**Product:** 25 mL conical tube with snap cap, single use

**Who and why**
- Laboratory staff mix, spin, carry and store samples too small for a 50 mL tube. Long tubes make pipettes touch the wall, and loose caps get contaminated on the bench.

**Goals**
- One hand holds the tube while its thumb opens and shuts the cap. The cap stays with the tube.
- Opening force 10 to 30 N, closing force at most 40 N.
- Holds 25 mL, with room to mix and to freeze.
- Bottom at most 90 mm below the rim; mouth at least 22 mm clear with the cap open.
- Clear enough to read the level. Graduated to 25 mL in steps of 5 mL or finer, within 5%. Writing area at least 15 x 35 mm.

**Must fit**
- Rack holes for 50 mL conical tubes: 30.2 to 31 mm, heating blocks 29.8 mm, pitch 36 mm, every hole filled with shut tubes.
- Storage boxes 88.9 mm high inside, tube shut.
- Rotor adapters with a 70 degree conical floor; their bore can be made to suit.

**Duty and environment**
- Spun full at 17,000 x g.
- Freezer at -86 °C. Watery samples heated shut to 100 °C without the cap opening or leaking.
- Autoclaved open, 121 °C for 20 minutes. Wiped with 70% ethanol.
- Nothing that touches the sample may contain slip agent, plasticiser or biocide.

**Volume and cost**
- 5 million a year.
- Factory cost at most 0.10 euro, clean and bagged.
- Mass at most 13 g.

**Maker**
- A laboratory plastics firm with a toolroom, clean room, injection, two-shot and blow moulding, thermoforming, printing and automatic assembly. Outside suppliers cover rubber, machined and stamped metal, films and sterilising.

# The design

**What the racks and the pipette leave me**

The holes fix the outside: just under 29.8 mm at the widest point that goes into them. The box and the pipette limit the height. A slim barrel hung from a wide collar would enter every hole with ease, but with a 19 mm bore the 25 mL alone stand 25,000 / 284 = 88 mm high, before any headspace. So the barrel fills the hole.

I make the neck 29.7 mm across and the wall 1.5 mm. The barrel tapers from 29.5 mm at the top to 28.5 mm above the cone, about 0.5 degree a side, so that it leaves the mould. The cone has 70 degrees included, to sit in the adapter, and ends in a small flat. It holds 3.1 mL, and the 25 mL line comes out 58.2 mm above the tip. With the rim at 78.5 mm and a closure reaching 5.9 mm down, 14.4 mm stay free, or about 7.9 mL. Ice from 25 mL of water needs only 2.3 mL of that; the rest is for mixing.

**Loads**

At 17,000 x g, 25 g of water weighs 0.025 x 9.81 x 17,000 = 4.2 kN. At the top of the cone the liquid is 41.7 mm deep and presses with 6.95 MPa, so the hoop stress in a free wall would be 6.95 x 12.75 / 1.5 = 59 MPa. That is beyond any cheap clear plastic that folds, and no sensible wall cures it. The adapter must carry both wall and cone.

Water shut in cold and heated to 100 °C gives about 1 bar of steam and 0.3 bar from the warmed air. On a 26.75 mm seal that is 562 mm² x 0.13 MPa = 73 N lifting the cap. This load shapes the closure.

**One piece or several**

A separate cap with a strap could have its own best material, but it needs a second mould and five million joinings a year. At 0.10 euro I want neither. One moulding with a living hinge does it, if a single plastic can be clear, survive 121 °C and fold. Polystyrene softens near 100 °C and snaps at a hinge. Polycarbonate takes the heat but costs more and makes a poor living hinge. Medical polypropylene does all three and can be had without the banned additives.

Blow moulding would leave the bore, and so the scale and seal seat, poorly controlled. I choose injection moulding with the lid lying flat open. At an assumed 15 s cycle, eight cavities need 5,000,000 / 8 x 15 s = 2,600 hours a year.

The 1.5 mm wall follows from mass and cooling. A 2 mm wall, thickened inward, adds about 2 g in the barrel alone and takes the tube from 11.5 g past 13 g. Cooling time grows with the square of thickness, so it would also rise by about 1.8 times.

**Sealing without a gasket**

A gasket adds a second material next to the sample and another operation. Instead the lid carries a hollow plug with a lip 27.0 mm across. The plug wall thins from 1.2 mm at the root to 0.6 mm at the end, so the lip can spring. The mouth starts with a conical lead-in 3.4 mm deep, which centres the plug as it arrives on its arc. Then comes a bead of 26.6 mm, and under it a seat of about 26.75 mm. The lip is 0.4 mm tight on the bead's diameter and 0.25 mm on the seat's. The rest of the plug clears the bead by about 0.05 mm a side, so one ring does the sealing. If pressure lifts the lid, the lip rides up onto the bead and stays in contact until it has risen 2.8 mm.

**Holding at 100 °C, opening with a thumb**

The bead could be the latch too. But a bead that held 73 N at the tube's axis, 17.7 mm from the hinge line, would ask 73 x 17.7 / 38.2 = 34 N at a thumb bar 38.2 mm out. That is already over 30 N, and cold polypropylene is several times stiffer than hot. So the strong hold has to be one that the thumb can release.

The lid's front carries a thumb bar on two legs, 1.4 mm thick. Its inner edge hooks 0.8 mm under a catch 9 mm wide on the flange, with 0.1 mm of play. Closing, the hook rides down the catch's curved ramp and the legs spring outward by that 0.8 mm. Opening, the thumb pushes the bar up. The bar lies outboard of the legs, so the push tilts the hook clear, and the hook's face slopes 12 degrees to slide off.

**The hinge**

A web 8 mm wide, 1.57 mm long and 0.4 mm thick joins a block on the flange to one on the lid. Shut, it bends into a half circle of 0.5 mm radius, so its skin stretches by 0.2 / 0.5 = 40%. It yields, as a living hinge does, and is flexed once while warm to draw the polymer. Being short, it also holds the rear of the lid down. Two longer straps, 2 mm wide and also 0.4 mm thick, stand beside it. They keep the open lid from twisting and return it toward upright.

The lid fills through the hinge: (8 + 2 + 2) x 0.4 = 4.8 mm². A second gate on the lid would put a weld line near the hinge, so I accept the narrow feed and size the lip's ring in the tool on first shots.

**Resting in the rack**

The bar's underside lies 3.3 mm below the rim, so the tube must rest lower than that. A solid ring 3.4 mm deep would be a thick lump that sinks in the mouth, just above the bead. I keep the flange at 1.8 mm and hang blocks 1.6 mm high under it, at 20 places; the hinge block takes the rear one. The bar then clears the rack by 0.1 mm. Flats at 15.8 mm from the axis make room for the hook in front and the straps behind.

**What the mould asks**

Everything draws along the tube's axis. The gate is at the tip. Steel passes through the window between the legs and forms the hook's face, so no slide is needed. The bead stands only 0.08 mm proud of the seat and strips off the core once the cavity has left. The lip stands 0.25 mm out from the plug; the core inside the plug draws back first, so the lip can spring inward.

The scale has nine frosted bands, from 5 to 25 mL in steps of 2.5, long and short in turn. They are 0.03 mm deep, and the wall's shrinkage, 1.5 x 1.6% = 0.024 mm, frees most of that. All lie on the barrel above the cone, where 5 mL takes about 9.5 mm. A matt field for writing lies opposite.

**Order of work**

Mould, take out, flex the hinge warm, inspect, sample for leaks and latch force, bag. Nothing is joined, and only resin and packing are bought.

**Check against the brief**

- One hand, cap attached: met in layout. The thumb shuts the lid by its plate's front; a push on the bar swings the hook inward and can stall on the catch. That stays open: the ramp or the legs must change so that such a push shuts it too, or the plate must show where to press.
- Forces: estimated peaks of 19 N to open and 22 N to close; to be tested, since friction moves both.
- Capacity and headspace: met, 7.9 mL free under the plug.
- Reach and mouth: met. The floor is 76.9 mm below the rim. The upright lid's plug overhangs the mouth slightly and leaves 25 mm.
- Graduation: steps met; the 5% is to be tested on mouldings. There are no numerals, so the user counts lines.
- Clarity: to be tested. Writing area: met, about 21 x 44 mm.
- Rack holes: met, 0.5 mm of clearance in 30.2 mm. Blocks of 29.8 mm leave 0.1 mm, which moulding tolerance can use up; to be tested. Hot blocks: missed. From 20 to 100 °C the neck grows by about 29.7 x 80 x 0.00012 = 0.3 mm, an aluminium block by under 0.1 mm, so the neck binds. It must become slimmer, which adds to the play reckoned with under pitch.
- Pitch of 36 mm: missed. The shut tube is about 40 mm long, so all tabs must turn to the diagonal. Lids then clear by 0.8 mm when centred. The play in 30.2 mm holes can take 0.5 mm of that, so the tabs must be turned almost exactly; in 31 mm holes the lids can touch. Before release the lid must shrink around the thumb bar by more than (31 - 29.7) - 0.8 = 0.5 mm, with some allowance for crooked tabs, and the buyer must say whether tabs all turned to the diagonal will do. Neighbouring lids come closest at the outer edges of the legs, so a smaller lid takes width from the legs; its outline has to be worked out together with their strength.
- Box: met, 82.8 mm shut.
- Spinning: to be tested, and only in an adapter bored to follow the barrel. A plain 30.2 mm bore leaves 0.85 mm around its foot, 6% of the radius, more than I would let the wall stretch.
- Heated shut: missed, and the weakest point. The hot lid rises by a millimetre or more, and I estimate that its lip comes free at about 85 N against 73 N, only 1.2 times, with local yielding at the hook and no pressure relief. It is for watery samples only; ethanol would lift the lid. A lid that flies up over boiling water can scald, so before release hook, legs and web must hold more, and the mouth needs a relief that vents above 73 N but before the hook lets go. The stronger hold may raise the 19 N at the thumb. How far the hot lid rises under 73 N has to be measured first, since the relief may open only above that height.
- Freezer: to be tested, as polypropylene turns brittle in the cold.
- Autoclave, ethanol wipe and additives: the resin suits all three; shape after autoclaving is to be tested.
- Mass: met, 11.5 g.
- Cost: not costed, so 0.10 euro isn't shown; resin, machine time, inspection and bagging have to be priced. One material, one moulding and no joining serve it.

The tube cannot stand on its tip; that is the price of the cone.

The model does not yet have the changes needed before release: its neck is still too wide for hot blocks, its lid too large around the thumb bar, its hook, legs and web are not yet strengthened, its mouth has no pressure relief, and a closing push on its thumb bar can still stall.

design.py (build123d, millimetres) builds the pieces and their assembly, and ends with product, the parts list, where each made piece names the folder of its shop programs. Its other words: bodies: what moves as one, the first standing still; order: each copy with the way it comes from, and how far; show: about six seconds of the product at work; stands: false if it is held, hung or bolted down; tube: a soft hose that may be pinched shut; limbs: a latch, tab or flap that bends as part of its piece; yearly: how many are made in a year; spec: the ratings, loads, sizes and flows of such a product.

FILE: design.py
from math import asin, cos, pi, radians, sin, tan

from build123d import *


# Barrel and cone: shorter than a tube 50, they go into the tube 50 hole (30.2 to 31, in blocks 29.8)
HEIGHT, WALL, FLOOR = 78.5, 1.5, 1.6
NECK_R, NECK_H, NECK_STEP, STEP_H = 14.85, 7.2, 0.05, 0.8
BARREL_TOP_R, BARREL_R = 14.75, 14.25
CONE_H, CONE_ANGLE, CONE_WALL = 16.2, 35, 1.4
# Mouth: a lead-in, a bead that the lip snaps behind, and the seat under it
MOUTH_R, LEAD_IN, BEAD_R, BEAD_L, BEAD_FLANK = 14.1, 3.4, 13.3, 1.1, 0.4
SEAT_R, SEAT_END_R, BEAD_TAPER = 13.38, 13.35, 0.02
# Flange, with a flat at front and rear, the ramped catch for the hook, and the teeth that rest on a rack
FLANGE_R, FLANGE_T, FLANGE_LEAN, FLAT_X = 17, 1.8, 0.4, 15.8
CATCH_LAND, RAMP_R = 0.2, 2.5
CATCH_W = 9
TEETH, TOOTH_R, TOOTH_W, TOOTH_H, TOOTH_DRAFT = 20, 16.6, 3.1, 1.6, 5
# Graduation and writing field are etched in the cavity, shallow enough to draw; angles run from the front toward the tab
MARKS_ML = [5 + 2.5 * k for k in range(9)]
MARK_FROM, MARK_ARC = -22, 52
ETCH_LINES, ETCH_PITCH, ETCH_W, ETCH_DEPTH = 4, 0.12, 0.1, 0.03
FIELD_FROM, FIELD_TO, FIELD_ARC, FIELD_T = 22.5, 67, 84, 0.02
# Living hinge: a short web between two blocks holds the shut lid down, and a strap at each side keeps it from twisting
FILM_T, STRAP_DEPTH, STRAP_ROOT_R = 0.4, 0.9, 0.5
BLOCK_X, BLOCK_DRAFT = -17.2, 10
BLOCK_L, BLOCK_W, WEB_DEPTH, WEB_ROOT_R, STRAP_W, STRAP_Y = 4, 8, 0.5, 0.2, 2, 5.7
OPENING, MOULDED = 90, 180
# Lid, drawn shut with the rim at z = 0
LID_H, LID_T, EDGE_R, INSIDE_R, DRAFT = 4.3, 1.5, 0.9, 0.4, 1
SKIRT_T, SKIRT_END, END_LEAN = 1.3, 14.3, 0.15
NOSE_X, NOSE_R, RIB_L, RIB_T = 11, 11.5, 2.8, 0.8
PLUG_R, PLUG_L, PLUG_END_T, PLUG_ROOT_T, PLUG_TAPER = 13.25, 5.9, 0.6, 1.2, 0.1
LIP_R, LIP_H, LIP_LEAD, LIP_LAND = 13.5, 1.2, 0.5, 0.2  # 0.25 tight on the seat's diameter, 0.4 on the bead's
# Safety tab: a thumb bar on two legs, whose inner edge hooks under the catch
HOOK_X, HOOK_PLAY, LEG_T, LEG_LEAN, LEG_R = 16.2, 0.1, 1.4, 4, 0.6
TAB_T, TAB_H, TAB_WALL_X = 1.4, 4.4, 19
WINDOW_X, WINDOW_W, WINDOW_R, FOOT_R, HOOK_SLOPE = 15.2, 10.5, 1, 0.8, 12

SLOPE = tan(radians(CONE_ANGLE))
TIP_R = BARREL_R - CONE_H * SLOPE
BARREL_TOP = HEIGHT - NECK_H - STEP_H
TAPER = (BARREL_TOP_R - BARREL_R) / (BARREL_TOP - CONE_H)
BORE_R = BARREL_R - WALL
FLOOR_R = TIP_R + FLOOR * SLOPE - CONE_WALL / cos(radians(CONE_ANGLE))
BORE_Z = FLOOR + (BORE_R - FLOOR_R) / SLOPE
CEILING = LID_H - LID_T
HOOK_Z = -FLANGE_T - HOOK_PLAY
TAB_Z = HOOK_Z - TAB_T
WEB_L = pi * WEB_DEPTH  # shut, the web is a half circle


def barrel_r(z):
    return BARREL_R + TAPER * (z - CONE_H)


def level(ml):
    """The height to which so many millilitres fill the tube."""
    cone = pi * (BORE_R**3 - FLOOR_R**3) / (3 * SLOPE)
    r = (BORE_R**3 + 3 * TAPER * (1000 * ml - cone) / pi) ** (1 / 3)
    return BORE_Z + (r - BORE_R) / TAPER


def leg_x(z):
    """The inner face of the tab's legs."""
    return HOOK_X - (z - HOOK_Z) * tan(radians(LEG_LEAN))


def corners(sketch, *points):
    return [sketch.vertices().sort_by_distance((x, z, 0))[0] for x, z in points]


def radial(angle):
    return Plane.XZ.rotated((0, 0, angle - 90))


def body():
    under, crest = HEIGHT - FLANGE_T, HEIGHT - LEAD_IN - BEAD_L
    with BuildPart() as part:
        with BuildSketch(Plane.XZ) as wall:
            Polygon((0, 0), (TIP_R, 0), (BARREL_R, CONE_H), (BARREL_TOP_R, BARREL_TOP),
                    (BARREL_TOP_R + NECK_STEP, HEIGHT - NECK_H), (NECK_R, under), (FLANGE_R, under),
                    (FLANGE_R - FLANGE_LEAN, HEIGHT), (MOUTH_R, HEIGHT), (BEAD_R + BEAD_TAPER, HEIGHT - LEAD_IN),
                    (BEAD_R, crest), (SEAT_R, crest - BEAD_FLANK), (SEAT_END_R, HEIGHT - NECK_H),
                    (BARREL_TOP_R - WALL, BARREL_TOP), (BORE_R, BORE_Z), (FLOOR_R, FLOOR), (0, FLOOR), align=None)
            fillet(corners(wall, (BARREL_R, CONE_H), (BORE_R, BORE_Z)), 2)
            fillet(corners(wall, (TIP_R, 0), (FLOOR_R, FLOOR)), 1)
            fillet(corners(wall, (FLANGE_R - FLANGE_LEAN, HEIGHT), (MOUTH_R, HEIGHT), (NECK_R, under)), 0.4)
        revolve(axis=Axis.Z)
        # Teeth
        with BuildPart(mode=Mode.PRIVATE) as tooth:
            with BuildSketch(Plane.XY.offset(under)), Locations((MOUTH_R, 0)):
                Rectangle(TOOTH_R - MOUTH_R, TOOTH_W, align=(Align.MIN, Align.CENTER))
            extrude(amount=-TOOTH_H, taper=TOOTH_DRAFT)
            fillet(tooth.edges().group_by(Axis.Z)[0], 0.3)
        with PolarLocations(0, TEETH):
            add(tooth.part)
        # Flats for the tab's legs and for the straps, then the catch and the hinge block on them
        split(bisect_by=Plane.YZ.offset(FLAT_X), keep=Keep.BOTTOM)
        split(bisect_by=Plane.YZ.offset(-FLAT_X))
        with BuildSketch(Plane.XZ):
            with BuildLine():
                ramp = RadiusArc((FLAT_X, HEIGHT), (FLANGE_R, under + CATCH_LAND), RAMP_R)
                Polyline(ramp @ 1, (FLANGE_R, under), (FLAT_X, under), ramp @ 0)
            make_face()
        extrude(amount=CATCH_W / 2, both=True)
        add(hinge_block(FLANGE_T + TOOTH_H, INSIDE_R).mirror(Plane.XY.offset(HEIGHT / 2)))
        # Graduation: frosted bands of fine lines, long at each 5 mL and short between
        for arc, marks in ((MARK_ARC, MARKS_ML[::2]), (MARK_ARC / 2, MARKS_ML[1::2])):
            with BuildSketch(radial(MARK_FROM)), Locations([(barrel_r(z), z) for z in map(level, marks)]):
                with GridLocations(0, ETCH_PITCH, 1, ETCH_LINES):
                    Polygon((-ETCH_DEPTH, 0), (ETCH_DEPTH, -ETCH_W), (ETCH_DEPTH, ETCH_W), align=None)
            revolve(axis=Axis.Z, revolution_arc=arc, mode=Mode.SUBTRACT)
        # Writing field on the far side
        with BuildSketch(radial(180 - FIELD_ARC / 2)):
            low, high = barrel_r(FIELD_FROM), barrel_r(FIELD_TO)
            Polygon((low - FIELD_T, FIELD_FROM), (low + FIELD_T, FIELD_FROM),
                    (high + FIELD_T, FIELD_TO), (high - FIELD_T, FIELD_TO), align=None)
        revolve(axis=Axis.Z, revolution_arc=FIELD_ARC)
    return part.part


def hinge_block(height, radius):
    """The blocks of flange and lid carry the web, and land on each other."""
    with BuildPart() as block:
        with BuildSketch(), Locations((BLOCK_X, 0)):
            Rectangle(BLOCK_L, BLOCK_W, align=(Align.MIN, Align.CENTER))
        extrude(amount=2 * WEB_DEPTH)
        extrude(block.faces().sort_by(Axis.Z)[-1], height - 2 * WEB_DEPTH, taper=BLOCK_DRAFT)
        fillet(block.edges().group_by(Axis.Z)[-1].sort_by(Axis.X)[:3], radius)
        Cylinder(FLAT_X - SKIRT_T, 3 * height, mode=Mode.SUBTRACT)
    return block.part


def lid_plan(inset=0):
    """The pear-shaped outline: the flange's circle and the nose's, joined by tangents."""
    lean = asin((FLANGE_R - NOSE_R) / NOSE_X)
    big, small = FLANGE_R - inset, NOSE_R - inset
    ax, ay, bx, by = big * sin(lean), big * cos(lean), NOSE_X + small * sin(lean), small * cos(lean)
    with BuildSketch() as plan:
        with BuildLine():
            ThreePointArc((ax, ay), (-big, 0), (ax, -ay))
            Line((ax, -ay), (bx, -by))
            ThreePointArc((bx, -by), (NOSE_X + small, 0), (bx, by))
            Line((bx, by), (ax, ay))
        make_face()
    return plan.sketch


def lid_side():
    """The lid seen along its hinge: edge wall, plate, legs and thumb bar."""
    front = NOSE_X + NOSE_R + 1
    slot, root, knee = (SKIRT_END + END_LEAN, CEILING), (leg_x(CEILING), CEILING), (leg_x(LID_H) + LEG_T, LID_H)
    hook, heel = (leg_x(TAB_Z), TAB_Z), (HOOK_X + LEG_T, HOOK_Z)
    back, bar_top = (END_LEAN - FLAT_X, LID_H), (TAB_WALL_X + END_LEAN, TAB_Z + TAB_H)
    with BuildSketch() as side:
        Polygon((-FLAT_X, FLANGE_T), (-FLAT_X, 0), (SKIRT_END, 0), slot, root, hook, (front, TAB_Z),
                (front, TAB_Z + TAB_H), bar_top, (TAB_WALL_X, HOOK_Z), heel, knee, back, align=None)
        fillet(corners(side, slot, root, knee, back, bar_top, heel), LEG_R)
        fillet(corners(side, hook), EDGE_R)
    return side.sketch


def lid():
    with BuildPart() as part:
        with BuildSketch(Plane.XY.offset(TAB_Z)):
            add(lid_plan())
        extrude(amount=LID_H - TAB_Z, taper=DRAFT)
        fillet(part.faces().filter_by(Plane.XY).edges(), EDGE_R)
        with BuildSketch(Plane.XZ.offset(-2 * FLANGE_R)):
            add(lid_side())
        extrude(amount=4 * FLANGE_R, mode=Mode.INTERSECT)
        add(hinge_block(LID_H, EDGE_R))
        # Hollow inside the edge wall
        with BuildPart(mode=Mode.SUBTRACT) as hollow:
            extrude(lid_plan(SKIRT_T), CEILING, taper=DRAFT)
            fillet(hollow.edges().group_by(Axis.Z)[-1], INSIDE_R)
            split(bisect_by=Plane.YZ.offset(SKIRT_T - FLAT_X))
            split(bisect_by=Plane.YZ.offset(WINDOW_X), keep=Keep.BOTTOM)
        # Hollow of the thumb bar
        with BuildSketch(Plane.XY.offset(HOOK_Z)):
            add(lid_plan(TAB_T))
            split(bisect_by=Plane.YZ.offset(HOOK_X + LEG_T + LEG_R))
        extrude(amount=LID_H - HOOK_Z, taper=-DRAFT, mode=Mode.SUBTRACT)
        # Window between the legs; its floor is the hook's face, sloped by the angle of friction to slide off the catch
        with BuildPart(mode=Mode.SUBTRACT) as window:
            with BuildSketch(Plane.XY.offset(TAB_Z)), Locations((WINDOW_X, 0)):
                RectangleRounded(TAB_WALL_X + WINDOW_R - WINDOW_X, WINDOW_W, WINDOW_R, align=(Align.MIN, Align.CENTER))
            extrude(amount=LID_H - TAB_Z, taper=-DRAFT)
            split(bisect_by=Plane(Location((FLANGE_R, 0, HOOK_Z), (0, -HOOK_SLOPE, 0))))
            fillet(window.faces().sort_by(Axis.Z)[0].edges(), FOOT_R)
        # Plug and sealing lip
        with BuildSketch(Plane.XZ):
            root_r = PLUG_R + PLUG_TAPER
            Polygon((root_r - PLUG_ROOT_T, CEILING), (PLUG_R - PLUG_END_T, -PLUG_L), (PLUG_R, -PLUG_L),
                    (LIP_R, LIP_LEAD - PLUG_L), (LIP_R, LIP_LEAD + LIP_LAND - PLUG_L),
                    (PLUG_R, LIP_H - PLUG_L), (root_r, CEILING), align=None)
        revolve(axis=Axis.Z)
        fillet([e for e in part.edges().filter_by(GeomType.CIRCLE) if e.is_closed and e.arc_center.Z > 0], INSIDE_R)
        # Ribs tie the hinge block to the plug
        with BuildSketch(Plane.XY.offset(CEILING)), Locations((SKIRT_T / 2 - FLAT_X, 0)), GridLocations(0, BLOCK_W, 1, 2):
            Rectangle(RIB_L, RIB_T, align=(Align.MIN, Align.CENTER))
        extrude(amount=-CEILING, taper=DRAFT)
    return part.part


def hinge_x(opening):
    """The web rolls as it bends, so the lid lies a little further out in the mould than its swing would bring it."""
    return BLOCK_X - (WEB_L / 2 if opening == MOULDED else WEB_DEPTH)


def lid_place(opening):
    return Pos(hinge_x(opening), 0, HEIGHT) * Rot(0, -opening, 0) * Pos(-hinge_x(opening), 0, 0)


def film(opening, x, depth, radius):
    """Web or strap seen along the hinge: straight in the mould, bent evenly when the lid stands, rounded into a pad at each root."""
    on_lid = Plane.XZ.location.inverse() * lid_place(opening) * Plane.XZ.location
    start, end = Vector(x, HEIGHT - depth), (on_lid * Pos(x, depth)).position
    with BuildSketch() as side:
        with BuildLine():
            if opening == MOULDED:
                Line(start, end)
            else:
                TangentArc(start, end, tangent=(-1, 0))
            offset(amount=FILM_T / 2)
        make_face()
        with Locations((x, HEIGHT - 2 * depth), on_lid * Pos(x, 0)):
            Rectangle(SKIRT_T, 2 * depth, align=Align.MIN)
        fillet([v for root in (start, end) for v in side.vertices().sort_by_distance(root)[:2]], radius)
    return side.sketch


def make_tube(opening=OPENING):
    """One moulding: body, hinge and lid. It is moulded flat open; flexing the warm hinge leaves the lid standing."""
    with BuildPart() as tube:
        add(body())
        add(lid().moved(lid_place(opening)))
        with BuildSketch(Plane.XZ):
            add(film(opening, BLOCK_X, WEB_DEPTH, WEB_ROOT_R))
        extrude(amount=BLOCK_W / 2, both=True)
        with BuildSketch(Plane.XZ.offset(STRAP_Y), Plane.XZ.offset(-STRAP_Y)):
            add(film(opening, -FLAT_X, STRAP_DEPTH, STRAP_ROOT_R))
        extrude(amount=STRAP_W / 2, both=True)
    return tube.part


if __name__ == "__main__":
    assembly = Compound(children=[
        Location() * make_tube(),  # Tube-1
    ])

SHUT, FLAT, HINGE_X = OPENING, OPENING - MOULDED, hinge_x(OPENING)
THUMB_BAR = (lid_place(OPENING) * Pos(NOSE_X + NOSE_R - 2, 0, TAB_Z)).position
LID_FRONT = (lid_place(OPENING) * Pos(SKIRT_END, 0, LID_H)).position

product = {
    "name": "25 mL conical tube with snap cap",
    "yearly": 5000000,
    "pieces": {"Tube": {"folder": "tube", "material": "PP medical", "finish": "clear"}},  # lid and flange are matt
    "bodies": {"tube": ["Tube-1"]},
    # Only web and straps bend, and the lid stops on the flange; the tab's legs, which spring 0.8, move with the lid
    "limbs": [{"name": "lid", "of": "Tube-1", "at": [HINGE_X, 0, HEIGHT], "axis": [0, 1, 0], "range": [FLAT, SHUT],
               "box": [[HINGE_X - LID_H - 1, -FLANGE_R - 1, HEIGHT + 0.01], [HINGE_X + PLUG_L + 1, FLANGE_R + 1, 2 * HEIGHT]]}],
    "order": [{"put": ["Tube-1"]}],
    "show": [{"move": {"lid": SHUT}, "seconds": 2}, {"move": {"lid": FLAT}, "seconds": 2.5}, {"move": {"lid": 0}, "seconds": 1.5}],
    "stands": False,
    "spec": {
        "size": [39, 34, 119], "grams": 11.5, "range_c": [-86, 100],
        "rcf": 17000,  # in an adapter that supports cone and wall
        "mates": [["Tube-1", "tube 50"]],  # its diameter and cone only: this tube is 78.5 long, not 115
        "wetted": ["Tube-1"], "meets": ["water", "ethanol", "autoclave"],
        # The pair under "by" is lip on bead and seat, and hook on catch, all in the one moulding
        "acts": [
            {"act": "tube from hole", "mate": "tube 50 hole", "grip": "Tube-1", "at": [0, -FLANGE_R, HEIGHT - 1],
             "from": 0, "to": 75, "by": ["weight"], "curve": [[0, 0.12], [75, 0.12]], "source": "worked"},
            {"act": "snap cap open", "joint": "lid", "from": SHUT, "to": 0, "grip": "Tube-1", "at": THUMB_BAR, "hold": "Tube-1",
             "by": [["Tube-1", "Tube-1"], "lid"], "source": "worked",
             "curve": [[SHUT, 0], [SHUT - 0.2, 9], [SHUT - 0.5, 17], [SHUT - 1.3, 19], [SHUT - 2, 15], [SHUT - 3.5, 12],
                       [SHUT - 4.5, 4], [SHUT - 9, -0.4], [0, 0]]},
            {"act": "swing lid flat", "joint": "lid", "from": 0, "to": FLAT, "grip": "Tube-1", "at": THUMB_BAR, "hold": "Tube-1",
             "by": ["lid"], "curve": [[0, 0], [FLAT / 3, 0.2], [FLAT, 0.4]], "source": "worked"},
            {"act": "snap cap close", "joint": "lid", "from": 0, "to": SHUT, "grip": "Tube-1", "at": LID_FRONT, "hold": "Tube-1",
             "by": [["Tube-1", "Tube-1"], "lid"], "source": "worked",
             "curve": [[0, 0], [SHUT - 9, 0.4], [SHUT - 7, 4], [SHUT - 4.5, 21], [SHUT - 2.5, 22], [SHUT - 1.3, 7],
                       [SHUT - 0.5, 15], [SHUT, 12]]},
        ],
    },
}
